**Hand-over after the visit to the body-panel plant**

They want a pneumatic C-type spot welding gun for their robots, without a transformer on board. Their present guns push panels out of line when the caps wear or a panel sits off its taught place. They would take 150 a year.

**What it has to do**
- Weld at 3.65 kN from 5.5 bar. The regulator can be turned up to 6.9 bar, and nothing may yield there.
- Open 32 mm with new caps and close at about 200 mm/s. Keep 15 mm more travel for worn caps.
- Reach welds 60 mm in from a panel edge.
- The robot's taught point stays put. The gun must settle on the panel by itself when panel position and cap wear together shift it by 8 mm either way. Both tips must leave the panel when it opens.
- Each station holds the gun at one attitude, from level to tips straight down.
- 15 welds a minute, two shifts, in spatter and dripping water.

**What it must fit**
- Envelope 900 x 300 x 100 mm without hoses and cables; 40 kg at most.
- Robot adapter: four M10 screws on 120 x 32 mm, two 8 mm dowels.
- Caps to ISO 5821, 16 x 20 mm.
- Current: 8 to 15 kA at 3 to 6 V from the cell's transformer, through two cables with M12 bolts.
- Air through 8 mm hose, with one 5/2 valve in the cell.
- Water at up to 4 bar through 1/4 inch hose: at least 2 L/min for each electrode, with 1 bar between feed and return.

**Money and shop**
Works cost should stay under €4,500. We are a small machine shop that buys in its castings. Special tooling for the whole gun is capped at €3,000, and one fitter builds each gun with hand tools.

The designer's answer:

**3.65 kN inside 100 mm**

The envelope's thickness decides the cylinder. With 5% lost in the seals, 3,650 N at 5.5 bar needs 3,650 / (0.95 x 0.55) = 6,990 mm². One piston of that area is 94 mm across. In a 100 mm envelope that leaves under 3 mm of wall, too little for ring grooves, countersunk screws and a side fitting. So I put two 70 mm pistons in line, with a fixed partition between them and a 30 mm connecting rod: π/4 x (2 x 70² - 30²) = 6,990 mm². At 6.9 bar the same sum gives 4.58 kN, and I size the structure for that.

The stroke is 52 mm: 32 of opening and 20 for cap wear. Forward air enters at the tail, pushes the rear piston, and runs through the drilled connecting rod to the front one. At 200 mm/s the front chamber takes 0.63 L/s, about 10 m/s in the rod's 9 mm bore. Return air enters at the partition and gives 0.95 x 3,142 x 0.55 = 1.64 kN.

The barrel is steel tube, turned and honed, 85 mm outside. Retaining rings hold both closures and the partition, so there are no tie rods to add width. The partition's ring takes 3,142 x 0.69 = 2.2 kN.

I put the weld line on the cylinder's axis, so the weld force doesn't bend the 32 mm piston rod. A bronze bush in the front closure and the bronze partition guide the moving parts. A steel fork on the rod's flats slides between the frame's legs and stops the jaw from turning.

**The frame**

The frame joins cylinder and fixed arm beside the weld line. It has two legs, 12.5 mm thick and 79 wide, 40 apart. Their middle lies 77.5 mm from the force, so at 4.58 kN they see 355 N m over 26,000 mm³ plus 2 MPa of pull, about 16 MPa clear of the screw holes. Steel would be strong enough too, but the current bar passes between the legs, and steel beside 15 kA heats and chokes the current. So it is brass.

Milled from solid, it would start as a 19 kg block and end at about 7 kg. With the cost aim and €3,000 for tooling, I choose sand casting: one pattern and one core for the room between the legs. That asks for the 10 and 6 mm fillets at the root of the gap. Head and legs are one piece, and a separate cap clamps the cylinder's neck.

**Letting the panel set the position**

The robot holds a slide block, and the rest of the gun floats on it. A second air cylinder could balance the float, but it needs its own valve and hose. A spring costs less and adds nothing to the cell, at the price of being set by hand for each station's attitude.

A 25 mm chromed rod slides in two bronze bushes behind wipers. A second full guide would add width. Instead, the 12 mm stop rod, 30.5 mm to the side, runs in a graphite-plugged bush in the frame and keeps the gun from turning. It also makes the tips clear the panel: in the last part of opening the fork meets its tip, and the cylinder pushes the frame forward. The slide travels 21 mm, welds at 10 and stands at 20 when open.

The spring has 35 coils of 3 mm wire, 33 of them active, on a 15.5 mm mean diameter, which gives about 6.5 N/mm. Level, it is preloaded by 20 mm and gives 195 N at the weld position, against an estimated 100 N of friction. Tips down, it must lift the 325 N that slides. Two seats on the threaded M12 spring rod move 50 mm forward and raise it to 520 N, or 455 N at the rear stop. With the panel 8 mm back it gives 468 N, which leaves 143 N for friction, as in level work. Wire of 2.5 mm would do with a 14 mm pocket instead of 19, and a block 5 mm thinner. But at about 1,170 MPa it would give only 370 N there, 45 N more than the weight. The 3 mm wire reaches about 1,100 MPa at each opening, so it must be shot-peened valve-spring wire.

The block is aluminium. In steel it would be about 2.5 kg heavier, which would use up over a third of what is left under the 40 kg limit.

**Keeping 15 kA out of the cylinder**

One cable bolts to a copper bar that passes out between the legs. Bar and jaw meet face to face, clocked by a dowel and centred by a copper adapter. An M10 bolt draws the stack against the rod's end: 22 N m gives about 11 kN, five times the return force at 6.9 bar. Laminate parts at the rod's end and under the bolt's head break the path to the steel. Two laminate pads on the bar run between the legs with 0.2 mm each side, and take the cable's sideways drag off the rod.

The fixed arm's 34 mm tang sits between two laminate sheets in the 40 mm gap. Two 10 mm dowels, 48.6 mm apart, carry the joint. Without counting friction, the worst one takes just under 10 kN, or 63 MPa in double shear. Steel liners spread this over the laminate bushes at 21 MPa.

Jaw and arm are both cut from 38 mm copper plate and milled, so they need no tooling. The arm's inner face lies 69 mm from the weld line. The shanks are 16 mm copper with an 8 mm bore. The moving one is bent at 24 mm radius. The fixed one turns too sharply for that, with its shoulder 10.5 mm above the axis, so it is milled. Its worst section is 18 mm from the weld line: 3,650 x 18 / 377 = 174 MPa, and 219 at 6.9 bar. That needs hard copper kept cool.

A 5 x 3 mm tube takes water into each cap, and the return runs round it. At 2 L/min the water moves at 4.7 m/s in the tube.

**Bought parts and building**

I buy bushes, wipers, seals, rings, fittings, tubes, caps and screws. Round steel and laminate parts are turned, bracket pieces and clamps are milled from bar, and the guide, piston and connecting rods are ground and chromed.

The fitter presses the bushes into the block, adds the stop rod, buffer and button, and slides the frame in on its guide rod. The cylinder is built on the bench, with partition first, pistons next and closures last, and laid in the head from the open side. Spring and rear bracket follow, then the jaw, then the arm. Caps twist off their tapers; a shank comes out with its tube after two screws. The gun carries no cables of its own.

**Check against the brief**

- Force: 3.65 kN by calculation, with no margin at 5.5 bar; to be tested with a gauge. If it falls short, the bores must grow.
- Strength at 6.9 bar: to be tested. The jaw's foot, at the clamp screws, is the weak spot. I estimate 233 MPa against about 240 for the copper. Those M5 screws must get no more than 5 N m. If shanks or jaw give, they go to a stronger copper alloy. Fatigue of shanks, jaw and spring isn't worked out yet, and has to be before release.
- Opening 32 mm: met, 23 + 9. Wear travel: met, 20 mm for the 15 asked.
- Speed: to be tested.
- Reach from the panel edge: met, 69 mm against 60.
- Float: travel met, 10 mm one way and 11 the other. Settling by itself is to be tested: level, with the panel 8 mm back, the spring gives 143 N against the estimated 100 N of friction. With the panel 8 mm forward it presses on the panel with up to 38 x 6.5 = 247 N; how much a panel takes without moving must be asked of the buyer.
- Tips leaving the panel: met, but narrowly. The fixed tip clears by 10 mm at the taught line and by only 2 when the panel sits 8 mm forward.
- Attitude: to be tested. Tips down, the spring beats the weight by 455 - 325 = 130 N at the rear stop, and friction comes out of that. With the panel 8 mm back it is 468 - 325 = 143 N, as in level work, against the 100 N of friction I estimate for level. Tips more than 15 degrees up are not permitted, because the gun's weight would lie on the panel. The 325 N leaves out the cables; the robot must carry them, or the sum must include them.
- Envelope: met, 803 x 270 x 87 mm within 900 x 300 x 100.
- Mass: my first estimate was 31 kg; adding up the pieces gives about 34.9. Met either way, to be weighed.
- Adapter, caps, cables and hoses: met, with M10 on 120 x 32 mm and two 8 mm dowels, 16 x 20 mm caps to ISO 5821, M12 at bar and arm, 8 mm and 1/4 inch fittings.
- Water: to be tested, also for leaks at 4 bar; I estimate 2.7 L/min at 0.7 bar.
- Duty of 15 welds a minute at up to 15 kA, in spatter and water: to be tested for heat and wear. Tips down, the spring's pocket would fill with water; the block needs a drain hole, which isn't in the model yet.
- Works cost and tooling: not costed. The sand casting, the plate-cut copper and the spring serve it. Quotes for 150 a year must be held against €4,500 and €3,000 first. One fitter with hand tools: to be shown on the first gun.

design.py (build123d, millimetres) builds the pieces and their assembly, and ends with product, the parts list, where each made piece names the folder of its shop programs. Part 1 of 2:

FILE: design.py
"""Pneumatic C-type spot welding gun with an equalizing slide.

It lies on its side. x runs from the weld line to the slide block, y along the cylinder to its tail,
and y = 0 is the rear face of the frame's head. Flat pieces are built about their middle plane, round ones along z.
"""
from math import cos, pi, radians, sin, sqrt, tan
from typing import NamedTuple

from build123d import *


class Bore(NamedTuple):
    """A hole, from its mouth inward."""
    d: float
    depth: float  # of the full diameter, or of the thread
    kind: str = "drilled"  # drilled, flat (drilled to a flat floor), reamed or tapped
    through: bool = False
    lead: float = 0  # 90 degree chamfer or countersink at the mouth
    seat: tuple = ()  # counterbore: diameter, depth
    fine: float = 0  # pitch, if it isn't the coarse one

    @property
    def pitch(self):
        return self.fine or COARSE[self.d]

    @property
    def core(self):
        """The drill that goes first."""
        if self.kind == "tapped":
            return round(self.d - self.pitch + 0.001, 1)
        return self.d if self.kind != "reamed" else round(self.d - (0.2 if self.d <= 13 else 0.5), 1)

    @property
    def drilled(self):
        """How deep that drill's full diameter goes."""
        if self.through or self.kind in ("drilled", "flat"):
            return self.depth
        return self.depth + (2.5 * self.pitch if self.kind == "tapped" else 1)


# Standards
COARSE = {5: 0.8, 6: 1, 8: 1.25, 10: 1.5, 12: 1.75}
G18_D, G18_PITCH = 9.728, 0.907  # ISO 228 G1/8
G14_D, G14_PITCH = 13.157, 1.337  # ISO 228 G1/4
SOCKET_HEADS = {5: (8.5, 4), 6: (10, 5), 8: (13, 6), 10: (16, 8)}  # ISO 4762: head, key
SUNK_HEADS = {6: (13.44, 4), 10: (20, 6)}  # ISO 10642 M6 and DIN 7991 M10: head, key
NUTS = {10: (16, 8.4), 12: (18, 6), 16: (24, 14.8)}  # ISO 4032 M10, ISO 4035 M12, ISO 10511 M16: flats, height
LOCK_COLLAR = (22.6, 19.2, 4.8)  # round the M16 nut's nylon insert: diameters, height
POINT = tan(radians(20))  # height of a drill's point over its radius
LEAD, EDGE = 0.5, 0.8  # lead-in chamfer; broken edge of the copper and bronze pieces
RUN, SLIP = 0.05, 0.03  # play of running and of slip fits, off the shaft
TIGHT = 0.03  # a dowel's press fit, by an undersize reamer

# Axes
TIP_GAP, RETRACT, OVERTRAVEL = 9, 23, 20  # to closed tips; to fully open; left for cap wear
EQUALIZE, BACK_OFF, WELD_AT = 21, 20, 10  # travel of the slide; where it stands when open, and on the sheet
GUIDE_X, STOP_X, SPRING_X = 83, 52.5, 112

# Frame
LEG_T, GAP = 12.5, 40  # thickness of a leg and room between the two
FRAME_T = GAP + 2 * LEG_T
HEAD_L, LEG_IN, LEG_OUT, HEAD_FILLET = 50, 38, 117, 18
HEEL = (13, 9.5)  # the cut corner behind the guide rod
SPLIT = 0.5  # left open between the head and its cap
NOSE_KNEE, NOSE_END, NOSE_ANGLE = -256, -296.5, 35
NOSE_SCREWS = [(50.5, -236), (104.5, -283)]
NOSE_DOWELS = [(104.5, -236), (60, -255.5)]
GUIDE_SCREWS = [(GUIDE_X, -12.5), (GUIDE_X, -50.5)]
ARM_DOWEL_L, ARM_DOWEL_SUNK = 60, 0.5
BOSS_IN, BOSS_L, BOSS_FILLET, GAP_FILLET = 68, 66, 10, 6  # round the guide rod, between the legs
CAP_W, CAP_SLOT, CAP_SLOT_DEPTH = 35, 13.5, 11
CAP_SCREWS = [(-HEAD_L / 2 + y, z) for y in (-16.5, 16.5) for z in (-(GAP + LEG_T) / 2, (GAP + LEG_T) / 2)]
LABEL_AT, LABEL_W, LABEL_L, LABEL_T, RIVET_PITCH = (66, -101), 45, 76, 0.8, 69
RIVETS = [(LABEL_AT[0], LABEL_AT[1] + y) for y in (-RIVET_PITCH / 2, RIVET_PITCH / 2)]
LEG_SUNK = Bore(10.5, LEG_T, through=True, lead=(SUNK_HEADS[10][0] - 10.5) / 2)
HEAD_SUNK = LEG_SUNK._replace(depth=FRAME_T / 2)
LEG_TAP = Bore(10, LEG_T, "tapped", True)
ARM_DOWEL = 10
LEG_DOWEL = Bore(ARM_DOWEL - TIGHT, FRAME_T, "reamed", True, LEAD)
HEAD_TAP = Bore(8, 19, "tapped")
RIVET_HOLE, LABEL_HOLE = Bore(3, 7), 3.2
CAP_HOLE = Bore(8.5, CAP_W, through=True)

# Slide block and guide rod
BLOCK_Y, BLOCK_L, BLOCK_IN, BLOCK_OUT, BLOCK_T = 3, 180, 44, 123, 50
NOTCH_FROM, NOTCH_TO, NOTCH_X = 127, 165, 61
GUIDE_D, GUIDE_FRONT, GUIDE_KEY, GUIDE_KEY_DEPTH = 25, -64, 19, 4
GUIDE_FLATS, GUIDE_FLATS_L = GUIDE_KEY - 2 * RUN, GUIDE_KEY_DEPTH + 0.5
GUIDE_BUSH, GUIDE_WIPER = (30, 32, 35, 2.5), (37, 6, 9)  # outside, length, flange and its thickness; outside, case, over the lip
WIPER_DEPTH = GUIDE_WIPER[2] + 0.5  # its lip stays inside the block
MOUNT_SCREWS = [(BLOCK_L / 2 + y, z) for y in (-60, 60) for z in (-16, 16)]  # on the outer face
MOUNT_DOWELS = [(BLOCK_L / 2 - 30, -16), (BLOCK_L / 2 + 30, 16)]
MOUNT_TAP, MOUNT_DOWEL = Bore(10, 18, "tapped"), Bore(8, 12, "reamed", lead=LEAD)
STOP_D, STOP_THREAD, STOP_THREAD_L, STOP_RELIEF, STOP_TAIL = 12, 10, 57, 3, 2
STOP_KEY, STOP_KEY_L, STOP_KEY_PILOT = 5, 6, Bore(5, 9, lead=0.6)  # its hexagon socket
STOP_LOCK_Y, STOP_LOCK_L, STOP_LOCK_TAP = 45, 16, Bore(6, 21, "tapped")  # its set screw, from the far side
STOP_SEAT, STOP_CLEAR = Bore(STOP_D, 86, "reamed", lead=LEAD), Bore(12.5, 96)  # from the front and from the rear
STOP_BUSH, STOP_WIPER = (18, 40 + BLOCK_Y, 22, BLOCK_Y), (18, 3.5, 5)  # the bush's flange is the slide's rear stop
SPRING_POCKET = Bore(19, 138, "flat")
FRAME_GUIDE = Bore(GUIDE_D, BOSS_L, "reamed", True, LEAD)
FRAME_STOP, FRAME_STOP_CLEAR = Bore(STOP_BUSH[0], 44, "flat", lead=LEAD), Bore(16, HEAD_L, through=True)
GUIDE_CROSS_TAP, GUIDE_END_TAP = Bore(10, GUIDE_D, "tapped", True), Bore(10, 23, "tapped")

# Rear bracket and spring
BRACKET_Y, BRACKET_L, BRACKET_T, BRACKET_OUT = 259, 25, 50, 122
TAIL_Y, TAIL_D, TAIL_CAP_W = 288, 25, 20
LINK_IN, LINK_OUT, LINK_SLOT = 43.5, 66, 14
LINK_L = TAIL_Y + BRACKET_L - BRACKET_Y
LINK_SCREW_Z, TAIL_SCREW_Z = 16, 17.5
LINK_HOLE = Bore(8.5, LINK_OUT - LINK_IN, through=True, seat=(14, 9))
LINK_TAP, TAIL_TAP = Bore(8, 14, "tapped"), Bore(6, 14, "tapped")
TAIL_CAP_HOLE = Bore(6.6, TAIL_CAP_W, through=True, seat=(11, 6.5))
GUIDE_END_HOLE = Bore(10.5, BRACKET_L, through=True, seat=(17, 11))
SPRING_ROD_HOLE = Bore(12, BRACKET_L, "tapped", True)
SPRING_D, SPRING_WIRE, SPRING_COILS = 18.5, 3, 35
SPRING_GRADE = "EN 10270-2 VDSiCrV"  # shot-peened and preset, for the tips-down setting
SPRING_PRELOAD, SPRING_ADJUST = 20, 50  # mm as set for level work, and what the seats can add
SPRING_ROD_D, SPRING_ROD_END, SEAT_D, SEAT_L, SEAT_FLATS = 12, 318, 17.5, 6, 16  # set for tips down, the seats dip into the pocket as the gun opens
BUFFER_D, BUFFER_L, BUTTON_T, BUTTON_PILOT = 18, 6, 3, 3  # the slide's front stop, on the pocket's floor
BUFFER_Y = BLOCK_Y + BLOCK_L - SPRING_POCKET.depth
SPRING_Y = BUFFER_Y + BUFFER_L + BUTTON_T
SPRING_L = BRACKET_Y - 2 * SEAT_L - SPRING_Y
SPRING_ROD_L = SPRING_ROD_END - SPRING_Y - BUTTON_PILOT - EQUALIZE
SPRING_ROD_THREAD = SPRING_ROD_END - BRACKET_Y + 2 * SEAT_L + SPRING_ADJUST + 2
GUIDE_L = BRACKET_Y + GUIDE_KEY_DEPTH - GUIDE_FRONT

# Cylinder
BARREL_Y, BARREL_L, BARREL_D, VENT_Y, VENT_D = 3, 267, 85, 15, 3.5
BORE_D, MOUTH_D, MOUTH_L = 70, 72, 10
RELIEF_D, RELIEF_RAMP, FRONT_RELIEF, PORT_RELIEF, REAR_RELIEF = 71, 1.5, 14.5, 16, 24  # lets the seals pass the cross holes and grooves
RING_D, RING_T, RING_SLOT, RING_IN = 75, 2.5, 2.65, 4.5  # DIN 472 ring for a 72 mm bore
PARTITION_RING_D = 73  # DIN 472 ring for a 70 mm bore, one on each side of the partition
COLLAR_L = MOUTH_L - RING_IN - RING_T - 0.1
NECK_D, FLANGE_D, FLANGE_L, SHOULDER_D, NECK_PLAY, NECK_LEAD = 40, 56, 4, 54, 0.15, 1.2
ROD_D, ROD_FLATS, ROD_END, ROD_FLATS_L = 32, 25, -117, 61
ROD_CLEAR = ROD_D + 0.5
ROD_BUSH_D, ROD_BUSH_L, ROD_SEAL_Y, CLOSURE_END = 38, 25, 6, 38
SEAL_CORD, SEAL_ROOT, SEAL_W = 3.5, 64, 4.2  # O-rings in the bore
ROD_CORD, ROD_SEAL_DEPTH, ROD_SEAL_W = 3, 2.55, 4  # O-rings on the rods
HUB_D, HUB_CORD, HUB_SEAL_D, HUB_SEAL_DEPTH = 18, 1.5, 22, 1.15  # the pistons' seats
PISTON_L, PARTITION_L, END_GAP, TIE_D, TIE_RAMP = 22, 38, 4, 30, 3
TIE_BORE_FRONT, TIE_BORE_REAR, TIE_BORE_STEP = 9, 10, 42
TIE_THREAD, TIE_PITCH, TIE_RELIEF, TIE_PILOT, TIE_FRONT, TIE_REAR = 16, 1.5, 3, 3, 44, 44
STROKE = RETRACT + TIP_GAP + OVERTRAVEL
PISTON_Y = CLOSURE_END + TIP_GAP + OVERTRAVEL
PARTITION_Y = PISTON_Y + PISTON_L + RETRACT + END_GAP
TIE_L = STROKE + PARTITION_L + 2 * END_GAP
REAR_PISTON_Y = PISTON_Y + PISTON_L + TIE_L
REAR_Y = REAR_PISTON_Y + PISTON_L + RETRACT
REAR_BODY, REAR_L = BARREL_Y + BARREL_L - MOUTH_L - REAR_Y, TAIL_Y + BRACKET_L - REAR_Y
ROD_L = PISTON_Y - ROD_END
PISTON_SEALS, PARTITION_SEALS, FRONT_SEAL, REAR_SEAL, TIE_SEAL = (5.5, 16.5), (5.5, 32.5), 27, 6, 30
REAR_RECESS, NUT_RECESS, PARTITION_RECESS, REAR_SCREW_Z = (56, 12), (32, 24), (56, 7), 18
RADIAL_ANGLES, RADIAL_HEAD_R = (35, 145), 41.9  # the rear closure's screws, on the far side of the barrel
RADIAL_SUNK = Bore(6.6, 8, through=True, lead=(SUNK_HEADS[6][0] - 6.6) / 2 + BARREL_D / 2 - RADIAL_HEAD_R)
RADIAL_TAP = Bore(6, 11, "tapped")
VENT_GROOVE, VENT_R = (65, 4.15), 25
BARREL_VENT = Bore(VENT_D, 8, through=True)
VENT_HOLE, VENT_DUCT = Bore(VENT_D, BORE_D / 2 - VENT_R), Bore(4, CLOSURE_END - VENT_Y + 1)
PORT_SPOT_D, PORT_SEAT_R = 18, 33
FITTING_D, FITTING_L, FITTING_THREAD, AIR_HOSE = 14, 11, 8, 8
BARREL_PORT = Bore(FITTING_D + 0.5, 10, through=True)  # the fitting in it keeps the partition from turning
AIR_PORT = Bore(G14_D, 10, "tapped", fine=G14_PITCH)
RETURN_DUCT, RETURN_DUCT_R, TAIL_DUCT = Bore(6, PARTITION_L / 2), 22, 10
TIE_CROSS, TIE_CROSS_Z = Bore(6, TIE_D, through=True), 4.5
ROD_TAP = Bore(TIE_THREAD, 25, "tapped", fine=TIE_PITCH)
MID = PORT_SEAT_R + FITTING_L  # height of the middle plane

# Guide fork and the insulated rod end
FORK_Y = -78
FORK_L, FORK_PRONG, FORK_TIP, FORK_HEEL, FORK_FILLET = 25, 15, -12, 11, 4
FORK_T, FORK_SHOULDER, FORK_END, FORK_TAIL_T = 54, 19, 64.5, GAP - 0.2
FORK_EDGE = 1  # chamfer of its rear face, which clears the fillets between the legs when the gun is open
FORK_HOLE = Bore(8.5, FORK_END - ROD_FLATS / 2, through=True, seat=(14, 9))
FORK_TAP = Bore(8, 14, "tapped")
STOP_TIP = FORK_Y + RETRACT - BACK_OFF
STOP_L = BLOCK_Y + BLOCK_L + STOP_TAIL - STOP_TIP
DISC_T, STEM_D, STEM_L, SLEEVE_D, SLEEVE_L = 2, 16, 20, 19, 24
BOLT_D, BOLT_L, BOLT_TIP, BOLT_WASHER = 10, 100, -103, (20, 10.5, 2)  # it draws jaw, bar and adapter against the rod's end
BOLT_TAP = Bore(BOLT_D, 36.5, "tapped", seat=(10.5, 15))  # from the stem's end
LOCK_Y, LOCK_L, LOCK_TAP = -107, 10, Bore(8, 11, "tapped")  # the set screw that locks the bolt
CUP_L, CUP_FLOOR, CUP_SLEEVE, CUP_ROOM = 20, 3, 20, 20.5  # the insulator under the bolt's head

# Current bar and jaw adapter
BAR_Y, BAR_W, BAR_CLAMP_T, BAR_T = -145, 38, 50, 34
BAR_IN, BAR_STEP, BAR_NECK, BAR_END, LUG_W, LUG_FILLET = -38, 29, 139.5, 177, 24, 2
BAR_SCREWS, BAR_SLIT = [(-28.5, y) for y in (-9.5, 9.5)], 2
BAR_HOLE = Bore(6.6, BAR_CLAMP_T / 2, through=True, seat=(11.5, 9))
BAR_TAP = Bore(6, BAR_CLAMP_T / 2, "tapped", True)
PAD_X, PAD_L, PAD_PLAY = 100, 8, 0.2  # insulating pads that slide between the legs
PAD_SEAT = Bore(20, PAD_L + PAD_PLAY - (GAP - BAR_T) / 2, "flat", lead=LEAD)
LUG_X, LUG_HOLE = 159, Bore(13.5, LUG_W, through=True)  # for an M12 cable bolt
COLLAR_D, ADAPTER_D, PILOT_L = 38, 30, 8  # only its collar stands out
JAW_Y = BAR_Y - BAR_W / 2
ADAPTER_L = ROD_END - DISC_T - JAW_Y

# Moving jaw, from its rear face; fixed arm, from its tang's rear edge
ARM_T, TANG_T = 38, 34
JAW_HALF, JAW_DROP, JAW_BACK, JAW_WEB, JAW_BEAM, JAW_CHAMFER, JAW_SCOOP = 22, 14, -93, -52, 57, 12, 16
JAW_ANGLE, JAW_KNEE, JAW_TOE = 30, -197.5, (13, 10)  # slope of the shank's seat; where it meets the weld line
JAW_REACH = 51.5  # from there to the clamp's notch
JAW_FOOT = 20  # metal behind the shank's axis
JAW_ROOT = 4  # the foot bends at the notch's corner, so that is rounded within the clamp's chamfer
JAW_DOWEL, JAW_DOWEL_L, JAW_DOWEL_AT = 5, 16, (16.5, 13.5)  # x and z; it clocks the jaw to the bar
JAW_PIN, BAR_PIN = (Bore(d, JAW_DOWEL_L / 2 + spare, "reamed", lead=LEAD) for d, spare in ((JAW_DOWEL - TIGHT, 0), (JAW_DOWEL, 1)))
JAW_PILOT = Bore(ADAPTER_D, PILOT_L + 1, "flat", lead=LEAD)
CUP_Y = BOLT_TIP - BOLT_L + BOLT_WASHER[2] + CUP_FLOOR
JAW_BOLT = Bore(14, JAW_BEAM, through=True, seat=(24, CUP_Y - JAW_Y + JAW_BEAM))  # from the jaw's relief
TANG_Y, TANG_OUT, TANG_L = -225, 124, 77
THROAT, ARM_OUT, ARM_L, ARM_CHAMFER, ARM_FILLET = 69, 144, 254, (32, 20), 12
ARM_SEAT = (49, -215)  # the clamp's notch, on the shank's axis
SHEET_T = (GAP - TANG_T) / 2 - SLIP  # faced on both sides
SHEET_IN, SHEET_OUT, SHEET_KNEE, SHEET_L, SHEET_ANGLE = 31, 120, -38.5, 74.5, 30
TANG_SLEEVE, TANG_BUSH = (Bore(d, TANG_T, "reamed", True, LEAD) for d in (14, 17))  # round the screws and round the dowels
LINER_D = 14
SHEET_SLEEVE, SHEET_DOWEL = (Bore(d, SHEET_T, through=True) for d in (14.5, 10.5))
TERMINAL_Y, TERMINAL_TAP = -105, Bore(12, 22, "tapped")  # second cable bolt

# Shank seats: along the shank, from the notch's wall into the arm
SHANK_D, SHANK_BORE, SHANK_TAIL = 16, 8, 11
NOTCH_L, FOOT_HALF = 31, 18
CLAMP_L, CLAMP_H, CLAMP_CHAMFER, CLAMP_GAP = 28.5, 17, 4, 0.5
CLAMP_SCREW_AT, CLAMP_SCREW_Z = 16.5, 13  # toward the toe and clear of the shank's groove, where the jaw's foot bears their holes
CLAMP_SCREWS = [(-CLAMP_SCREW_AT, z) for z in (-CLAMP_SCREW_Z, CLAMP_SCREW_Z)]
JAW_HEAD, ARM_HEAD = 13, 11  # from the shank's axis to the seats of those screws
CLAMP_TAP = Bore(5, CLAMP_H, "tapped", True)
TAIL_LEAD, TAIL_SOCKET = 0.8, Bore(10, 9, "flat", lead=LEAD)  # a 30 degree lead-in for the seal; the tube holder's seat
CHAMBER_D, CHAMBER_END, HOLDER_D, HOLDER_END, FEED_END = 12, 30, 10, 38, 46
HOLDER_SEAT = Bore(HOLDER_D, NOTCH_L + HOLDER_END + 1, "reamed")
HOLDER_FOOT, HOLDER_COLLAR, HOLDER_NECK, HOLDER_HEAD, HOLDER_FLATS = 5, (11.5, 2), 6.5, 7, 7
HOLDER_AT = SHANK_TAIL - HOLDER_FOOT
HOLDER_L = HOLDER_END - HOLDER_AT
RETURN_AT, FEED_AT = 25.5, 43.5  # the feed port is on the far side
WATER_PORT = Bore(G18_D, ARM_T / 2 - 2.5 * G18_PITCH, "tapped", seat=(15, 6), fine=G18_PITCH)
WATER_FITTING_D, WATER_FITTING_L, WATER_THREAD, WATER_HOSE = 14.5, 9, 7, 6.35
SHANK_SEAL_AT, SHANK_SEAL_ROOT, SHANK_SEAL_W, SHANK_CORD = 5, 18.3, 2, 1.5  # the groove is in the arm
TUBE_D, TUBE_BORE, TUBE_R, TUBE_LEAN = 5, 3, 11.5, 1.4  # in the elbow it leans on the outer wall
HOLDER_BORE, TUBE_SOCKET, BARB_D, BARB_RAMP, BARB_RELIEF = 3.5, 6, 4.6, 3, 2.65

# Electrodes
SHANK_R, SHANK_DROP = 24, 16  # the moving shank's bend, and its shoulder past the knee
CAP_D, CAP_L, CAP_FACE = 16, 20, 6
CAP_TAPER, CAP_SEAT, CAP_CAVITY, TAPER_TIGHT = 12, 8.5, (9.5, 3), 0.02  # ISO 5821 taper, 1:10
CAP_CLEAR = 1.5  # to the shank's shoulder: the weld force wedges the cap on, and a lifter gets behind it
TAPER_L, CAP_REACH = CAP_CLEAR + CAP_SEAT, CAP_CLEAR + CAP_L
ELBOW_RISE, ELBOW_PILOT = 10.5, 2  # the first from the shank's axis to the elbow's shoulder
FIXED_TIP = TANG_Y + ARM_SEAT[1] + ELBOW_RISE + CAP_REACH
WELD_Y = FIXED_TIP - WELD_AT  # the sheet, with the slide in mid-travel

# Force at 5.5 and 6.9 bar, less 5% for the seals
PISTON_AREA = pi / 4 * (2 * BORE_D**2 - TIE_D**2)
FORCE, PEAK_FORCE = (round(0.95 * PISTON_AREA * bar / 10, -1) for bar in (5.5, 6.9))

UP, DOWN = (Align.CENTER, Align.CENTER, Align.MIN), (Align.CENTER, Align.CENTER, Align.MAX)
CORNER = (Align.MIN, Align.MIN, Align.CENTER)
ARM_HOLDER = Pos(*ARM_SEAT)
JAW_HOLDER = Pos(0, JAW_KNEE) * Rot(0, 0, 180 - JAW_ANGLE) * Pos(JAW_REACH, 0)


# Sketches and features that many pieces share
def outline(*corners):
    """A face through corners (x, y) or (x, y, radius)."""
    with BuildSketch() as sketch:
        with BuildLine():
            Polyline(*[c[:2] for c in corners], close=True)
        make_face()
        for x, y, radius in (c for c in corners if len(c) == 3):
            fillet(sketch.vertices().sort_by_distance((x, y, 0))[0], radius)
    face = sketch.face()
    return face if face.normal_at().Z > 0 else -face


def section(*corners):
    """The half section of a round piece, through corners (diameter, z) or (diameter, z, chamfer)."""
    at = [Vector(c[0] / 2, c[1]) for c in corners]
    points = []
    for i, (c, p) in enumerate(zip(corners, at)):
        sides = (at[i - 1], at[(i + 1) % len(at)])
        points += [p + (q - p).normalized() * c[2] for q in sides] if len(c) == 3 else [p]
    return Plane.XZ * outline(*[(p.X, p.Y) for p in points])


def groove(top, root, z, width):
    """The corners of a groove about z, in rising order."""
    return [(top, z - width / 2), (root, z - width / 2), (root, z + width / 2), (top, z + width / 2)]


def facing(normal, *points):
    """Places on a face that looks along normal."""
    return Locations(*[Plane(p, z_dir=normal).location for p in points])


def radial(angle, r, z):
    """The place at radius r that looks outward."""
    way = Vector(cos(radians(angle)), sin(radians(angle)))
    return Plane(way * r + Vector(0, 0, z), x_dir=(0, 0, 1), z_dir=way).location


def drill(hole):
    """Cuts the hole at each current place."""
    d, z = hole.seat or (hole.d, 0)
    corners = [(0, 0), (d, 0), (d, -z)] if hole.seat else [(0, 0)]
    corners += [(hole.d + 2 * hole.lead, -z), (hole.d, -z - hole.lead)] if hole.lead else [(hole.d, -z)]
    corners += [(hole.d, -hole.depth)]
    if hole.drilled > hole.depth:
        corners += [(hole.core, -hole.depth), (hole.core, -hole.drilled)]
    point = 0 if hole.through or hole.kind == "flat" else hole.core / 2 * POINT
    add(Solid.revolve(section(*corners, (0, -hole.drilled - point)), 360, Axis.Z), mode=Mode.SUBTRACT)


def socket(key, z, depth):
    """Sinks a hexagon socket from z."""
    corners = [(key / sqrt(3) * cos(i * pi / 3), key / sqrt(3) * sin(i * pi / 3)) for i in range(6)]
    extrude(Pos(0, 0, z) * outline(*corners), -depth, mode=Mode.SUBTRACT)


def rims(part):
    """The edges round a flat piece's two large faces."""
    faces = part.faces().sort_by(Axis.Z)
    return faces[0].outer_wire().edges() + faces[-1].outer_wire().edges()


def from_tang(points):
    return [(x, y - TANG_Y) for x, y in points]


# Frame
def frame_outline():
    nose = LEG_IN + (NOSE_KNEE - NOSE_END) / tan(radians(NOSE_ANGLE))
    return outline((SPLIT / 2, 0), (LEG_OUT - HEEL[0], 0, 16), (LEG_OUT, -HEEL[1], 5), (LEG_OUT, NOSE_END, 7), (nose, NOSE_END, 18),
                   (LEG_IN, NOSE_KNEE, 12), (LEG_IN, -HEAD_L, HEAD_FILLET), (SPLIT / 2, -HEAD_L))


def gap_outline(y, radius):
    """The room between the legs as far back as y, seen along x."""
    return Plane.YZ * outline((NOSE_END, -GAP / 2), (y, -GAP / 2, radius), (y, GAP / 2, radius), (NOSE_END, GAP / 2))


def make_frame():  # one casting, so that the cap's screws pull on the metal that seats the cylinder
    near = FRAME_T / 2
    with BuildPart() as frame:
        extrude(frame_outline(), near, both=True)
        chamfer(rims(frame), EDGE)
        extrude(gap_outline(-HEAD_L, GAP_FILLET), BOSS_IN, dir=(1, 0, 0), mode=Mode.SUBTRACT)
        extrude(gap_outline(-BOSS_L, BOSS_FILLET), LEG_OUT, dir=(1, 0, 0), mode=Mode.SUBTRACT)
        with facing((0, 1, 0), (0, 0, 0)):
            drill(Bore(NECK_D, HEAD_L, through=True, lead=LEAD))
        with facing((0, 1, 0), (STOP_X, 0, 0)):
            drill(FRAME_STOP)
            drill(FRAME_STOP_CLEAR)
        with facing((0, 1, 0), (GUIDE_X, 0, 0)):
            drill(FRAME_GUIDE._replace(depth=BOSS_L + BOSS_FILLET))
        with facing((-1, 0, 0), *[(SPLIT / 2, y, z) for y, z in CAP_SCREWS]):
            drill(HEAD_TAP)
        for points, hole in ((GUIDE_SCREWS, HEAD_SUNK), (NOSE_SCREWS, LEG_SUNK), (NOSE_DOWELS, LEG_DOWEL), (RIVETS, RIVET_HOLE)):
            with Locations(*[(*p, near) for p in points]):
                drill(hole)
        with facing((0, 0, -1), *[(*p, -near) for p in NOSE_SCREWS]):
            drill(LEG_TAP)
    return frame.part


def make_cylinder_cap():
    with BuildPart() as cap:
        with Locations((-CAP_W, -HEAD_L)):
            Box(CAP_W - SPLIT / 2, HEAD_L, FRAME_T, align=CORNER)
        chamfer(cap.faces().sort_by(Axis.X)[0].edges(), EDGE)
        with facing((0, 1, 0), (0, 0, 0)):
            drill(Bore(NECK_D, HEAD_L, through=True, lead=LEAD))
        with BuildSketch(Plane.YZ.offset(-CAP_W)):
            with Locations(*[(y, z + (CAP_SLOT / 2 if z > 0 else -CAP_SLOT / 2)) for y, z in CAP_SCREWS]):
                SlotCenterToCenter(CAP_SLOT, CAP_SLOT, rotation=90)
        extrude(amount=CAP_SLOT_DEPTH, mode=Mode.SUBTRACT)
        with facing((-1, 0, 0), *[(-CAP_W, y, z) for y, z in CAP_SCREWS]):
            drill(CAP_HOLE)
    return cap.part


def label_outline():
    return outline(*[(x * LABEL_W / 2, y * LABEL_L / 2, 3) for x, y in ((-1, -1), (1, -1), (1, 1), (-1, 1))])


def make_data_plate():
    with BuildPart() as label:
        extrude(label_outline(), LABEL_T)
        with GridLocations(0, RIVET_PITCH, 1, 2):
            Hole(LABEL_HOLE / 2)
    return label.part


# Equalizer
def make_slide_block():
    """From its front face; the robot's adapter bolts to the outer face."""
    with BuildPart() as block:
        with Locations((BLOCK_IN, 0)):
            Box(BLOCK_OUT - BLOCK_IN, BLOCK_L, BLOCK_T, align=CORNER)
        with Locations((BLOCK_IN, NOTCH_FROM)):
            Box(NOTCH_X - BLOCK_IN, NOTCH_TO - NOTCH_FROM, BLOCK_T, align=CORNER, mode=Mode.SUBTRACT)
        for y, way in ((0, -1), (BLOCK_L, 1)):
            with facing((0, way, 0), (GUIDE_X, y, 0)):
                drill(Bore(GUIDE_BUSH[0], BLOCK_L, through=True, lead=LEAD, seat=(GUIDE_WIPER[0], WIPER_DEPTH + GUIDE_BUSH[3])))
                drill(Bore(GUIDE_WIPER[0], WIPER_DEPTH, "flat", lead=LEAD))
        with facing((0, -1, 0), (STOP_X, 0, 0)):
            drill(STOP_SEAT)
        with facing((0, 1, 0), (STOP_X, BLOCK_L, 0)):
            drill(STOP_CLEAR)
        with facing((0, 1, 0), (SPRING_X, BLOCK_L, 0)):
            drill(SPRING_POCKET)
        with facing((0, 0, -1), (STOP_X, STOP_LOCK_Y, -BLOCK_T / 2)):
            drill(STOP_LOCK_TAP)
        with facing((1, 0, 0), *[(BLOCK_OUT, y, z) for y, z in MOUNT_SCREWS]):
            drill(MOUNT_TAP)
        with facing((1, 0, 0), *[(BLOCK_OUT, y, z) for y, z in MOUNT_DOWELS]):
            drill(MOUNT_DOWEL)
    return block.part


def make_guide_rod():
    d = GUIDE_D - RUN
    with BuildPart() as rod:
        revolve(section((0, 0), (d, 0, 1), (d, GUIDE_L, 1), (0, GUIDE_L)), Axis.Z)
        with Locations(*[(x * (GUIDE_FLATS + GUIDE_D) / 2, 0, GUIDE_L) for x in (-1, 1)]):
            Box(GUIDE_D, GUIDE_D, GUIDE_FLATS_L, align=DOWN, mode=Mode.SUBTRACT)
        with Locations(*[radial(90, GUIDE_D / 2, y - GUIDE_FRONT) for x, y in GUIDE_SCREWS]):
            drill(GUIDE_CROSS_TAP)
        with Locations((0, 0, GUIDE_L)):
            drill(GUIDE_END_TAP)
    return rod.part


def plain_rod(d, length):
    with BuildPart() as rod:
        revolve(section((0, 0), (d, 0, 1), (d, length, 1), (0, length)), Axis.Z)
    return rod.part


def make_stop_rod():
    """The fork meets its tip as the gun opens, and pushes the frame forward; it also keeps the frame from turning.

    A key through the link's slot screws it in its nut, which the notch's floor holds; a set screw locks it.
    """
    d, plain = STOP_D - RUN, STOP_L - STOP_THREAD_L - STOP_RELIEF
    with BuildPart() as rod:
        revolve(section((0, 0), (d, 0, 1), (d, plain, LEAD), (STOP_THREAD, plain), (STOP_THREAD, STOP_L, 1), (0, STOP_L)), Axis.Z)
        with Locations((0, 0, STOP_L)):
            drill(STOP_KEY_PILOT)
        socket(STOP_KEY, STOP_L, STOP_KEY_L)
    return rod.part


def make_spring_rod():
    """Its tip ends the slide's travel on the button; two nuts lock it in the bracket."""
    return plain_rod(SPRING_ROD_D, SPRING_ROD_L)


def bush(outside, inside, length, lead=LEAD):
    with BuildPart() as ring:
        revolve(section((inside, 0), (outside, 0, lead), (outside, length, lead), (inside, length)), Axis.Z)
    return ring.part


def make_spring_seat():
    """Two are jammed together on the rod; screwed forward, they set the spring to the gun's attitude."""
    with BuildPart() as seat:
        add(bush(SEAT_D, SPRING_ROD_D, SEAT_L, 0.2))
        Box(SEAT_FLATS, 2 * SEAT_D, SEAT_L, align=UP, mode=Mode.INTERSECT)
    return seat.part


def make_spring_button():  # the spring stands on it, and the spring rod lands on it
    top = BUTTON_T + BUTTON_PILOT
    with BuildPart() as button:
        revolve(section((0, 0), (SPRING_D, 0, LEAD), (SPRING_D, BUTTON_T), (SPRING_ROD_D, BUTTON_T), (SPRING_ROD_D, top, LEAD), (0, top)), Axis.Z)
    return button.part


def make_spring():
    with BuildPart() as spring:
        Cylinder(SPRING_D / 2, SPRING_L, align=UP)
        Hole(SPRING_D / 2 - SPRING_WIRE)
    return spring.part


def make_rod_block():
    with BuildPart() as block:
        with Locations((LINK_OUT, 0)):
            Box(BRACKET_OUT - LINK_OUT, BRACKET_L, BRACKET_T, align=CORNER)
        with Locations((GUIDE_X - GUIDE_KEY / 2, 0)):
            Box(GUIDE_KEY, GUIDE_KEY_DEPTH, BRACKET_T, align=CORNER, mode=Mode.SUBTRACT)
        with facing((0, 1, 0), (GUIDE_X, BRACKET_L, 0)):
            drill(GUIDE_END_HOLE)
        with facing((0, 1, 0), (SPRING_X, BRACKET_L, 0)):
            drill(SPRING_ROD_HOLE)
        with facing((-1, 0, 0), *[(LINK_OUT, BRACKET_L / 2, z) for z in (-LINK_SCREW_Z, LINK_SCREW_Z)]):
            drill(LINK_TAP)
    return block.part


def make_bracket_link():
    """Its slot lets a key through to the stop rod."""
    with BuildPart() as link:
        with Locations((LINK_IN, 0)):
            Box(LINK_OUT - LINK_IN, LINK_L, BRACKET_T, align=CORNER)
            Box(LINK_SLOT, LINK_L, LINK_SLOT, align=CORNER, mode=Mode.SUBTRACT)
        with facing((-1, 0, 0), *[(LINK_IN, BRACKET_L / 2, z) for z in (-LINK_SCREW_Z, LINK_SCREW_Z)]):
            drill(LINK_HOLE)
        with facing((1, 0, 0), *[(LINK_OUT, LINK_L - BRACKET_L / 2, z) for z in (-LINK_SCREW_Z, LINK_SCREW_Z)]):
            drill(LINK_HOLE)
    return link.part


def make_tail_block():
    with BuildPart() as block:
        with Locations((SPLIT / 2, 0)):
            Box(LINK_IN - SPLIT / 2, BRACKET_L, BRACKET_T, align=CORNER)
        with facing((0, 1, 0), (0, BRACKET_L, 0)):
            drill(Bore(TAIL_D, BRACKET_L, through=True, lead=LEAD))
        with facing((1, 0, 0), *[(LINK_IN, BRACKET_L / 2, z) for z in (-LINK_SCREW_Z, LINK_SCREW_Z)]):
            drill(LINK_TAP)
        with facing((-1, 0, 0), *[(SPLIT / 2, BRACKET_L / 2, z) for z in (-TAIL_SCREW_Z, TAIL_SCREW_Z)]):
            drill(TAIL_TAP)
    return block.part


def make_tail_cap():
    with BuildPart() as cap:
        with Locations((-TAIL_CAP_W, 0)):
            Box(TAIL_CAP_W - SPLIT / 2, BRACKET_L, BRACKET_T, align=CORNER)
        with facing((0, 1, 0), (0, BRACKET_L, 0)):
            drill(Bore(TAIL_D, BRACKET_L, through=True, lead=LEAD))
        with facing((-1, 0, 0), *[(-TAIL_CAP_W, BRACKET_L / 2, z) for z in (-TAIL_SCREW_Z, TAIL_SCREW_Z)]):
            drill(TAIL_CAP_HOLE)
    return cap.part


# Cylinder: +y of these pieces is the gun's far side
PORT_Z = PARTITION_Y + PARTITION_L / 2 - BARREL_Y
BARREL_SCREWS = [(a, REAR_Y + REAR_SCREW_Z - BARREL_Y) for a in RADIAL_ANGLES]
RING_OUT = PARTITION_L / 2 + RING_T + RUN  # from the port to the wall that each of the partition's rings bears on
RING_NEAR = RING_OUT - RING_SLOT


def barrel_section():
    mouth = [(MOUTH_D, 0, LEAD), *groove(MOUTH_D, RING_D, RING_IN + RING_SLOT / 2, RING_SLOT), (MOUTH_D, MOUTH_L), (RELIEF_D, MOUTH_L)]
    front, rear = ([*mouth, (RELIEF_D, z), (BORE_D, z + RELIEF_RAMP)] for z in (FRONT_RELIEF, REAR_RELIEF))
    half = [(RELIEF_D, PORT_RELIEF / 2), (BORE_D, PORT_RELIEF / 2 + RELIEF_RAMP), (BORE_D, RING_NEAR - RELIEF_RAMP), (RELIEF_D, RING_NEAR),
            (PARTITION_RING_D, RING_NEAR), (PARTITION_RING_D, RING_OUT), (BORE_D, RING_OUT)]
    port = [(d, PORT_Z + z) for d, z in half[::-1]] + [(d, PORT_Z - z) for d, z in half]
    return section((BARREL_D, 0, 1.5), (BARREL_D, BARREL_L, 1), *[(d, BARREL_L - z, *c) for d, z, *c in rear], *port, *front[::-1])


def make_barrel():
    with BuildPart() as barrel:
        revolve(barrel_section(), Axis.Z)
        with Locations(radial(-90, BARREL_D / 2, VENT_Y - BARREL_Y)):
            drill(BARREL_VENT)
        with Locations(radial(90, BARREL_D / 2, PORT_Z)):
            drill(BARREL_PORT)
        with Locations(*[radial(a, BARREL_D / 2, z) for a, z in BARREL_SCREWS]):
            drill(RADIAL_SUNK)
    return barrel.part


def front_closure_section():
    body, collar, neck, bore = BORE_D - 2 * RUN, MOUTH_D - 2 * RUN, NECK_D - SLIP, ROD_CLEAR
    step = BARREL_Y + MOUTH_L
    return section(
        (bore, -HEAD_L - FLANGE_L, LEAD), (FLANGE_D, -HEAD_L - FLANGE_L, LEAD), (FLANGE_D, -HEAD_L, NECK_LEAD), (neck, -HEAD_L), (neck, NECK_PLAY),
        (SHOULDER_D, NECK_PLAY, NECK_LEAD), (SHOULDER_D, step - COLLAR_L), (collar, step - COLLAR_L), (collar, step),
        (VENT_GROOVE[0], step), (VENT_GROOVE[0], step + VENT_GROOVE[1]), (body, step + VENT_GROOVE[1]),
        *groove(body, SEAL_ROOT, FRONT_SEAL, SEAL_W), (body, CLOSURE_END, 1),
        (ROD_BUSH_D, CLOSURE_END, LEAD), (ROD_BUSH_D, CLOSURE_END - ROD_BUSH_L), (bore, CLOSURE_END - ROD_BUSH_L),
        *groove(bore, ROD_D + 2 * ROD_SEAL_DEPTH, ROD_SEAL_Y, ROD_SEAL_W)[::-1])


def make_front_closure():
    """The frame's head clamps its neck; the front chamber breathes through its ducts."""
    with BuildPart() as closure:
        revolve(front_closure_section(), Axis.Z)
        with Locations(radial(-90, BORE_D / 2, VENT_Y)):
            drill(VENT_HOLE)
        with Locations((0, -VENT_R, CLOSURE_END)):
            drill(VENT_DUCT)
    return closure.part


def rear_closure_section():
    body, collar, tail = BORE_D - 2 * RUN, MOUTH_D - 2 * RUN, TAIL_D - SLIP
    return section(
        (REAR_RECESS[0], 0), (body, 0, 1), *groove(body, SEAL_ROOT, REAR_SEAL, SEAL_W), (body, REAR_BODY),
        (collar, REAR_BODY), (collar, REAR_BODY + COLLAR_L), (tail, REAR_BODY + COLLAR_L), (tail, REAR_L, 1),
        (TAIL_DUCT, REAR_L), (TAIL_DUCT, NUT_RECESS[1]), NUT_RECESS, (NUT_RECESS[0], REAR_RECESS[1]), REAR_RECESS)


def make_rear_closure():  # forward air enters through its tail
    with BuildPart() as closure:
        revolve(rear_closure_section(), Axis.Z)
        with Locations((0, 0, REAR_L)):
            drill(AIR_PORT)
        with Locations(*[radial(a, BORE_D / 2, REAR_SCREW_Z) for a in RADIAL_ANGLES]):
            drill(RADIAL_TAP)
    return closure.part


def sealed_rim(d, length, seals):
    """The corners along the outside of a piston or the partition."""
    return [(d, 0, 1), *[c for z in seals for c in groove(d, SEAL_ROOT, z, SEAL_W)], (d, length, 1)]


def partition_section():
    return section((PARTITION_RECESS[0], 0), *sealed_rim(BORE_D - 2 * RUN, PARTITION_L, PARTITION_SEALS), (TIE_D, PARTITION_L, LEAD),
                   *groove(TIE_D, TIE_D + 2 * ROD_SEAL_DEPTH, TIE_SEAL, ROD_SEAL_W)[::-1], (TIE_D, PARTITION_RECESS[1], LEAD), PARTITION_RECESS)


def make_partition():  # a ring on each side takes its thrust; return air enters here
    with BuildPart() as partition:
        revolve(partition_section(), Axis.Z)
        with Locations(radial(90, PORT_SEAT_R, PARTITION_L / 2)):
            Cylinder(PORT_SPOT_D / 2, 5, align=UP, mode=Mode.SUBTRACT)
            drill(AIR_PORT)
        with Locations((0, RETURN_DUCT_R, PARTITION_L)):
            drill(RETURN_DUCT)
    return partition.part


def piston_section():
    return section((HUB_SEAL_D, 0), *sealed_rim(BORE_D - 3 * RUN, PISTON_L, PISTON_SEALS), (HUB_D, PISTON_L, LEAD),
                   (HUB_D, HUB_SEAL_DEPTH), (HUB_SEAL_D, HUB_SEAL_DEPTH))


def make_piston():
    with BuildPart() as piston:
        revolve(piston_section(), Axis.Z)
    return piston.part


TIE_ROOT = TIE_THREAD - 1.5 * TIE_PITCH


def connecting_rod_section():
    hub, body = HUB_D - SLIP, TIE_D - RUN
    front, rear = -PISTON_L - TIE_PILOT, TIE_L + PISTON_L - TIE_RELIEF
    return section(
        (TIE_BORE_FRONT, -TIE_FRONT), (TIE_THREAD, -TIE_FRONT, 1), (TIE_THREAD, front - TIE_RELIEF), (TIE_ROOT, front - TIE_RELIEF), (TIE_ROOT, front),
        (hub, front, LEAD), (hub, 0), (body, 0, LEAD), (body, TIE_L - TIE_RAMP), (body - 2, TIE_L), (hub, TIE_L), (hub, rear, LEAD),
        (TIE_ROOT, rear), (TIE_ROOT, rear + TIE_RELIEF), (TIE_THREAD, rear + TIE_RELIEF), (TIE_THREAD, TIE_L + TIE_REAR, 1), (TIE_BORE_FRONT, TIE_L + TIE_REAR))


def make_connecting_rod():  # its bore takes forward air on to the front piston
    with BuildPart() as rod:
        revolve(connecting_rod_section(), Axis.Z)
        with Locations((0, 0, TIE_L + TIE_REAR)):
            drill(Bore(TIE_BORE_REAR, TIE_L + TIE_REAR - TIE_BORE_STEP))
        with Locations(radial(90, TIE_D / 2, TIE_CROSS_Z)):
            drill(TIE_CROSS)
    return rod.part


def piston_rod_section():
    d, stem = ROD_D - RUN, STEM_D - SLIP
    return section((0, -STEM_L), (stem, -STEM_L, LEAD), (stem, 0), (d, 0, LEAD), (d, ROD_L, LEAD),
                   (HUB_D, ROD_L), (HUB_D, ROD_L - TIE_PILOT - 1), (0, ROD_L - TIE_PILOT - 1))


def make_piston_rod():
    with BuildPart() as rod:
        revolve(piston_rod_section(), Axis.Z)
        with Locations(*[(0, y * (ROD_FLATS - RUN + ROD_D) / 2, 0) for y in (-1, 1)]):
            Box(ROD_D, ROD_D, ROD_FLATS_L, align=UP, mode=Mode.SUBTRACT)
        with Locations(((ROD_FLATS + ROD_D) / 2, 0, FORK_Y - FORK_L / 2 - ROD_END)):
            Box(ROD_D, ROD_D, FORK_L + RUN, mode=Mode.SUBTRACT)  # the fork's seat
        with Locations(radial(0, ROD_FLATS / 2, FORK_Y - FORK_L / 2 - ROD_END)):
            drill(FORK_TAP)
        with facing((0, 0, -1), (0, 0, -STEM_L)):
            drill(BOLT_TAP)
        with Locations(radial(-90, (ROD_FLATS - RUN) / 2, LOCK_Y - ROD_END)):
            drill(LOCK_TAP)
        with Locations((0, 0, ROD_L)):
            drill(ROD_TAP)
    return rod.part


def fork_outline():
    """Seen along the rod."""
    side = [(FORK_TIP, FORK_T / 2), (FORK_SHOULDER, FORK_T / 2), (FORK_SHOULDER + (FORK_T - FORK_TAIL_T) / 2, FORK_TAIL_T / 2, 7), (FORK_END, FORK_TAIL_T / 2)]
    return Plane.XZ * outline(*side, *[(x, -z, *r) for x, z, *r in side[::-1]])


def make_guide_fork():
    """It straddles the rod's flats, and its tail slides between the frame's legs."""
    with BuildPart() as fork:
        extrude(fork_outline(), FORK_L, dir=(0, -1, 0))
        chamfer(fork.faces().sort_by(Axis.Y)[-1].edges(), FORK_EDGE)
        step = outline((FORK_TIP, -FORK_PRONG), (FORK_HEEL, -FORK_PRONG, FORK_FILLET), (FORK_HEEL, -FORK_L), (FORK_TIP, -FORK_L))
        extrude(step, FORK_T / 2, both=True, mode=Mode.SUBTRACT)
        with Locations((FORK_TIP, -FORK_L)):
            Box(ROD_FLATS / 2 - FORK_TIP, FORK_L, ROD_FLATS, align=CORNER, mode=Mode.SUBTRACT)
        with facing((1, 0, 0), (FORK_END, -FORK_L / 2, 0)):
            drill(FORK_HOLE)
    return fork.part


# Current path
def make_rod_insulator():
    d = SLEEVE_D - SLIP
    with BuildPart() as sleeve:
        revolve(section((STEM_D, -SLEEVE_L), (d, -SLEEVE_L, LEAD), (d, -DISC_T), (ROD_D, -DISC_T), (ROD_D, 0), (STEM_D, 0, LEAD)), Axis.Z)
        Box(2 * ROD_D, ROD_FLATS, 2 * SLEEVE_L, mode=Mode.INTERSECT)  # the disc ends flush with the rod's flats
    return sleeve.part


def make_bolt_insulator():  # its cup keeps spatter from bridging the washer to the jaw
    cup, sleeve, bore = JAW_BOLT.seat[0] - 0.1, JAW_BOLT.d - 0.1, BOLT_WASHER[1]
    with BuildPart() as insulator:
        revolve(section((bore, -CUP_SLEEVE), (sleeve, -CUP_SLEEVE, LEAD), (sleeve, 0), (cup, 0, LEAD), (cup, CUP_L),
                        (CUP_ROOM, CUP_L), (CUP_ROOM, CUP_FLOOR), (bore, CUP_FLOOR)), Axis.Z)
    return insulator.part


def make_jaw_adapter():
    """From the jaw's rear face. It centres bar and jaw on the rod's stem, and its collar bears on the bar."""
    body = ADAPTER_D - SLIP
    with BuildPart() as adapter:
        revolve(section((SLEEVE_D, -PILOT_L), (body, -PILOT_L, 1), (body, BAR_W), (COLLAR_D, BAR_W), (COLLAR_D, ADAPTER_L, 1.5), (SLEEVE_D, ADAPTER_L, LEAD)), Axis.Z)
    return adapter.part


def bar_outline():
    return outline((BAR_IN, -BAR_W / 2, 3), (BAR_END, -BAR_W / 2), (BAR_END, BAR_W / 2), (BAR_IN, BAR_W / 2, 3))


def make_current_bar():
    with BuildPart() as bar:
        extrude(bar_outline(), BAR_CLAMP_T / 2, both=True)
        chamfer(rims(bar), EDGE)
        with Locations(*[(BAR_STEP, -BAR_W / 2, z * (BAR_T + BAR_CLAMP_T) / 2) for z in (-1, 1)]):
            Box(BAR_END, BAR_W, BAR_CLAMP_T, align=CORNER, mode=Mode.SUBTRACT)
        for side in (-1, 1):
            shoulder = outline((BAR_NECK, side * BAR_W), (BAR_NECK, side * LUG_W / 2, LUG_FILLET), (BAR_END, side * LUG_W / 2), (BAR_END, side * BAR_W))
            extrude(shoulder, BAR_T / 2, both=True, mode=Mode.SUBTRACT)
        with facing((0, -1, 0), (0, -BAR_W / 2, 0)):
            drill(Bore(ADAPTER_D, BAR_W, through=True, lead=LEAD))
        with facing((0, -1, 0), (JAW_DOWEL_AT[0], -BAR_W / 2, JAW_DOWEL_AT[1])):
            drill(BAR_PIN)
        with facing((0, 1, 0), (LUG_X, LUG_W / 2, 0)):
            drill(LUG_HOLE)
        for side in (-1, 1):
            with facing((0, 0, side), (PAD_X, 0, side * BAR_T / 2)):
                drill(PAD_SEAT)
        with Locations(*[(*p, BAR_CLAMP_T / 2) for p in BAR_SCREWS]):
            drill(BAR_HOLE)
        with facing((0, 0, -1), *[(*p, -BAR_CLAMP_T / 2) for p in BAR_SCREWS]):
            drill(BAR_TAP)
        with Locations((BAR_IN, -BAR_W / 2)):
            Box(-BAR_IN, BAR_W, BAR_SLIT, align=CORNER, mode=Mode.SUBTRACT)
    return bar.part

def make_bar_pad():  # it takes the cable's drag off the rod
    return plain_rod(PAD_SEAT.d + RUN, PAD_L)


def on(holder, along, across, z=0):
    """A point of a shank's seat, in its arm's coordinates."""
    return tuple((holder * Pos(along, across, z)).position)


def way(holder, along, across):
    return tuple(Vector(on(holder, along, across)) - holder.position)


def shank_seat(holder, back, head, return_side, root=0):
    """Cuts the clamp's notch, the shank's bore, the waterways and the holes for screws that enter back behind the shank."""
    notch = outline((-NOTCH_L - 1, 0), (0, 0, root) if root else (0, 0), (0, FOOT_HALF + 1), (-NOTCH_L - 1, FOOT_HALF + 1))
    extrude(holder * notch, ARM_T / 2, both=True, mode=Mode.SUBTRACT)
    with facing(way(holder, -1, 0), on(holder, -NOTCH_L, 0)):
        drill(Bore(SHANK_D, NOTCH_L + SHANK_TAIL, "flat", lead=LEAD))
        drill(Bore(CHAMBER_D, NOTCH_L + CHAMBER_END))
        drill(HOLDER_SEAT)
        drill(Bore(SHANK_BORE, NOTCH_L + FEED_END))
    with facing(way(holder, 1, 0), on(holder, SHANK_SEAL_AT, 0)):
        Cylinder(SHANK_SEAL_ROOT / 2, SHANK_SEAL_W, mode=Mode.SUBTRACT)
    for along, side in ((RETURN_AT, return_side), (FEED_AT, -1)):
        with facing((0, 0, side), on(holder, along, 0, side * ARM_T / 2)):
            drill(WATER_PORT)
    with facing(way(holder, 0, -1), *[on(holder, along, -back, z) for along, z in CLAMP_SCREWS]):
        drill(clamp_hole(back, head))


def clamp_hole(back, head):
    return Bore(5.5, back, through=True, seat=(9, back - head))


def jaw_outline():
    def crossing(across, x):
        px, py, _ = on(JAW_HOLDER, 0, across)
        return x, py + (px - x) * tan(radians(JAW_ANGLE))

    toe = [on(JAW_HOLDER, *p)[:2] for p in ((JAW_TOE[0] - NOTCH_L, -JAW_FOOT), (-NOTCH_L, JAW_TOE[1] - JAW_FOOT), (-NOTCH_L, FOOT_HALF))]
    return outline((JAW_BACK, -JAW_DROP), (-JAW_HALF - JAW_DROP * tan(radians(30)), -JAW_DROP, JAW_SCOOP), (-JAW_HALF, 0), (JAW_HALF, 0),
                   (JAW_HALF, JAW_CHAMFER - JAW_BEAM), (JAW_HALF - JAW_CHAMFER, -JAW_BEAM), (JAW_WEB, -JAW_BEAM, ARM_FILLET),
                   (*crossing(-JAW_FOOT, JAW_WEB), 32), *toe, crossing(FOOT_HALF, JAW_BACK))


def make_moving_jaw():
    with BuildPart() as jaw:
        extrude(jaw_outline(), ARM_T / 2, both=True)
        chamfer(rims(jaw), EDGE)
        shank_seat(JAW_HOLDER, JAW_FOOT, JAW_HEAD, return_side=-1, root=JAW_ROOT)
        with facing((0, 1, 0), (0, 0, 0)):
            drill(JAW_PILOT)
        with facing((0, 1, 0), (JAW_DOWEL_AT[0], 0, JAW_DOWEL_AT[1])):
            drill(JAW_PIN)
        with facing((0, -1, 0), (0, -JAW_BEAM, 0)):
            drill(JAW_BOLT)
    return jaw.part


ARM_BACK = ARM_L + ARM_SEAT[1]


def arm_outline():
    toe, top = ARM_SEAT[0] - NOTCH_L, ARM_SEAT[1] + FOOT_HALF
    knee = SHEET_KNEE + 2 - (LEG_IN - SHEET_IN) * tan(radians(SHEET_ANGLE))  # under the insulator
    return outline((LEG_IN, 0), (TANG_OUT, 0), (ARM_OUT, -TANG_L), (ARM_OUT, ARM_CHAMFER[1] - ARM_L), (ARM_OUT - ARM_CHAMFER[0], -ARM_L),
                   (toe, -ARM_L), (toe, top), (THROAT, top, ARM_FILLET), (THROAT, knee - (THROAT - LEG_IN) * tan(radians(SHEET_ANGLE)), 24), (LEG_IN, knee))


def make_fixed_arm():
    with BuildPart() as arm:
        extrude(arm_outline(), ARM_T / 2, both=True)
        chamfer(rims(arm), EDGE)
        with Locations(*[(0, -TANG_L, z * (TANG_T + ARM_T) / 2) for z in (-1, 1)]):
            Box(ARM_OUT, TANG_L, ARM_T, align=CORNER, mode=Mode.SUBTRACT)
        shank_seat(ARM_HOLDER, ARM_BACK, ARM_HEAD, return_side=1)
        for points, hole in ((NOSE_SCREWS, TANG_SLEEVE), (NOSE_DOWELS, TANG_BUSH)):
            with Locations(*[(*p, TANG_T / 2) for p in from_tang(points)]):
                drill(hole)
        with facing((1, 0, 0), (ARM_OUT, TERMINAL_Y, 0)):
            drill(TERMINAL_TAP)
    return arm.part


def sheet_outline():
    return outline((SHEET_IN, 0), (SHEET_OUT, 0), (SHEET_OUT, -SHEET_L),
                   (SHEET_IN + (SHEET_L + SHEET_KNEE) / tan(radians(SHEET_ANGLE)), -SHEET_L, 12), (SHEET_IN, SHEET_KNEE, 10))


def make_arm_insulator():
    with BuildPart() as sheet:
        extrude(sheet_outline(), SHEET_T)
        chamfer(rims(sheet), LEAD)
        for points, hole in ((NOSE_SCREWS, SHEET_SLEEVE), (NOSE_DOWELS, SHEET_DOWEL)):
            with Locations(*[(*p, SHEET_T) for p in from_tang(points)]):
                drill(hole)
    return sheet.part


TANG_BUSH_L, TANG_SLEEVE_L = TANG_T - 0.2, GAP - 1


def make_dowel_bush():
    return bush(TANG_BUSH.d + RUN, LINER_D, TANG_BUSH_L)


def make_dowel_liner():  # it spreads the dowel's load over the laminate
    return bush(LINER_D - SLIP, ARM_DOWEL, TANG_BUSH_L)


def make_screw_sleeve():  # its ends locate the insulating sheets
    return bush(TANG_SLEEVE.d + RUN, LEG_SUNK.d, TANG_SLEEVE_L)


def clamp_outline():
    rear, front, top = -CLAMP_GAP, -CLAMP_GAP - CLAMP_L, CLAMP_GAP + CLAMP_H
    return outline((front, CLAMP_GAP), (rear - CLAMP_CHAMFER, CLAMP_GAP), (rear, CLAMP_GAP + CLAMP_CHAMFER), (rear, top), (front, top))


def make_shank_clamp():
    with BuildPart() as clamp:
        extrude(clamp_outline(), ARM_T / 2, both=True)
        with facing((1, 0, 0), (0, 0, 0)):
            drill(Bore(SHANK_D, NOTCH_L, through=True))
        with facing((0, 1, 0), *[(along, CLAMP_GAP + CLAMP_H, z) for along, z in CLAMP_SCREWS]):
            drill(CLAMP_TAP)
    return clamp.part


def tail_relief():
    """What is cut from a shank's tail, along +z from the notch's wall: its fit and the lead-in for the seal."""
    d, out = SHANK_D - SLIP, SHANK_D + 2
    return section((out, -NOTCH_L - 1), (d, -NOTCH_L - 1), (d, SHANK_TAIL - TAIL_LEAD / tan(radians(30))), (d - 2 * TAIL_LEAD, SHANK_TAIL), (out, SHANK_TAIL))


def cap_taper(z):
    """A shank's end for an ISO 5821 cap, along +z from its shoulder at z."""
    return section((SHANK_BORE, z), (CAP_TAPER + CAP_CLEAR / 10, z), (CAP_TAPER - CAP_SEAT / 10, z + TAPER_L, 0.3), (SHANK_BORE, z + TAPER_L))


def bent_path(drop, reach, angle, radius):
    """A centre line that runs along the y axis to the origin and leaves it at angle from +x."""
    with BuildLine() as line:
        FilletPolyline((0, drop), (0, 0), (reach * cos(radians(angle)), reach * sin(radians(angle))), radius=radius)
    return line.wire()


def make_moving_shank():
    """About its knee."""
    tail = Plane(on(Rot(0, 0, 180 - JAW_ANGLE), JAW_REACH, 0), z_dir=way(JAW_HOLDER, 1, 0))
    with BuildPart() as shank:
        with BuildSketch(Plane.XZ.offset(SHANK_DROP)):
            Circle(SHANK_D / 2)
            Circle(SHANK_BORE / 2, mode=Mode.SUBTRACT)
        sweep(path=bent_path(-SHANK_DROP, JAW_REACH + SHANK_TAIL, 180 - JAW_ANGLE, SHANK_R))
        revolve(tail * tail_relief(), Axis(tail.origin, tail.z_dir), mode=Mode.SUBTRACT)
        with facing(tail.z_dir, tail.origin + tail.z_dir * SHANK_TAIL):
            drill(TAIL_SOCKET)
        revolve(Plane((0, 0, 0), z_dir=(0, -1, 0)) * cap_taper(SHANK_DROP), Axis.Y)
    return shank.part


ELBOW_L, ELBOW_TOP = ARM_SEAT[0] + SHANK_TAIL, ELBOW_RISE + TAPER_L


def make_fixed_shank():
    """About its corner, where the waterways meet in a ball that turns the tube."""
    r, inner = SHANK_D / 2, SHANK_D / 2 + ELBOW_PILOT
    stem, upright = Plane.YZ.offset(ARM_SEAT[0]), Plane((0, 0, 0), z_dir=(0, 1, 0))
    with BuildPart() as shank:
        with BuildSketch(Plane.YZ):
            Circle(r)
            split(bisect_by=Plane.YZ, keep=Keep.BOTTOM)
        outer = shank.pending_faces[0]
        extrude(amount=ELBOW_L)
        revolve(outer, Axis((0, 0, 0), (0, 0, -1)), 90)
        extrude(Rot(0, 0, -90) * outer, ELBOW_RISE, dir=(0, 1, 0))
        with BuildSketch(Plane.XZ.offset(-ELBOW_RISE)):
            Circle(r)
            split(bisect_by=Plane.YZ, keep=Keep.TOP)
        sweep(path=bent_path(ELBOW_RISE, ELBOW_L, 0, inner))
        with BuildSketch():
            Rectangle(inner, inner, align=Align.MIN)
            with Locations((inner, inner)):
                Circle(inner, mode=Mode.SUBTRACT)
        extrude(amount=r, both=True)
        revolve(upright * cap_taper(ELBOW_RISE), Axis.Y)
        revolve(stem * tail_relief(), Axis.X, mode=Mode.SUBTRACT)
        with facing((1, 0, 0), (ELBOW_L, 0, 0)):
            drill(Bore(SHANK_BORE, ELBOW_L - 1))
            drill(TAIL_SOCKET)
        with BuildSketch():
            with Locations((0, ELBOW_TOP / 2)):
                SlotCenterToCenter(ELBOW_TOP, SHANK_BORE, rotation=90)
            split(bisect_by=Plane.YZ)
        revolve(axis=Axis.Y, mode=Mode.SUBTRACT)
    return shank.part
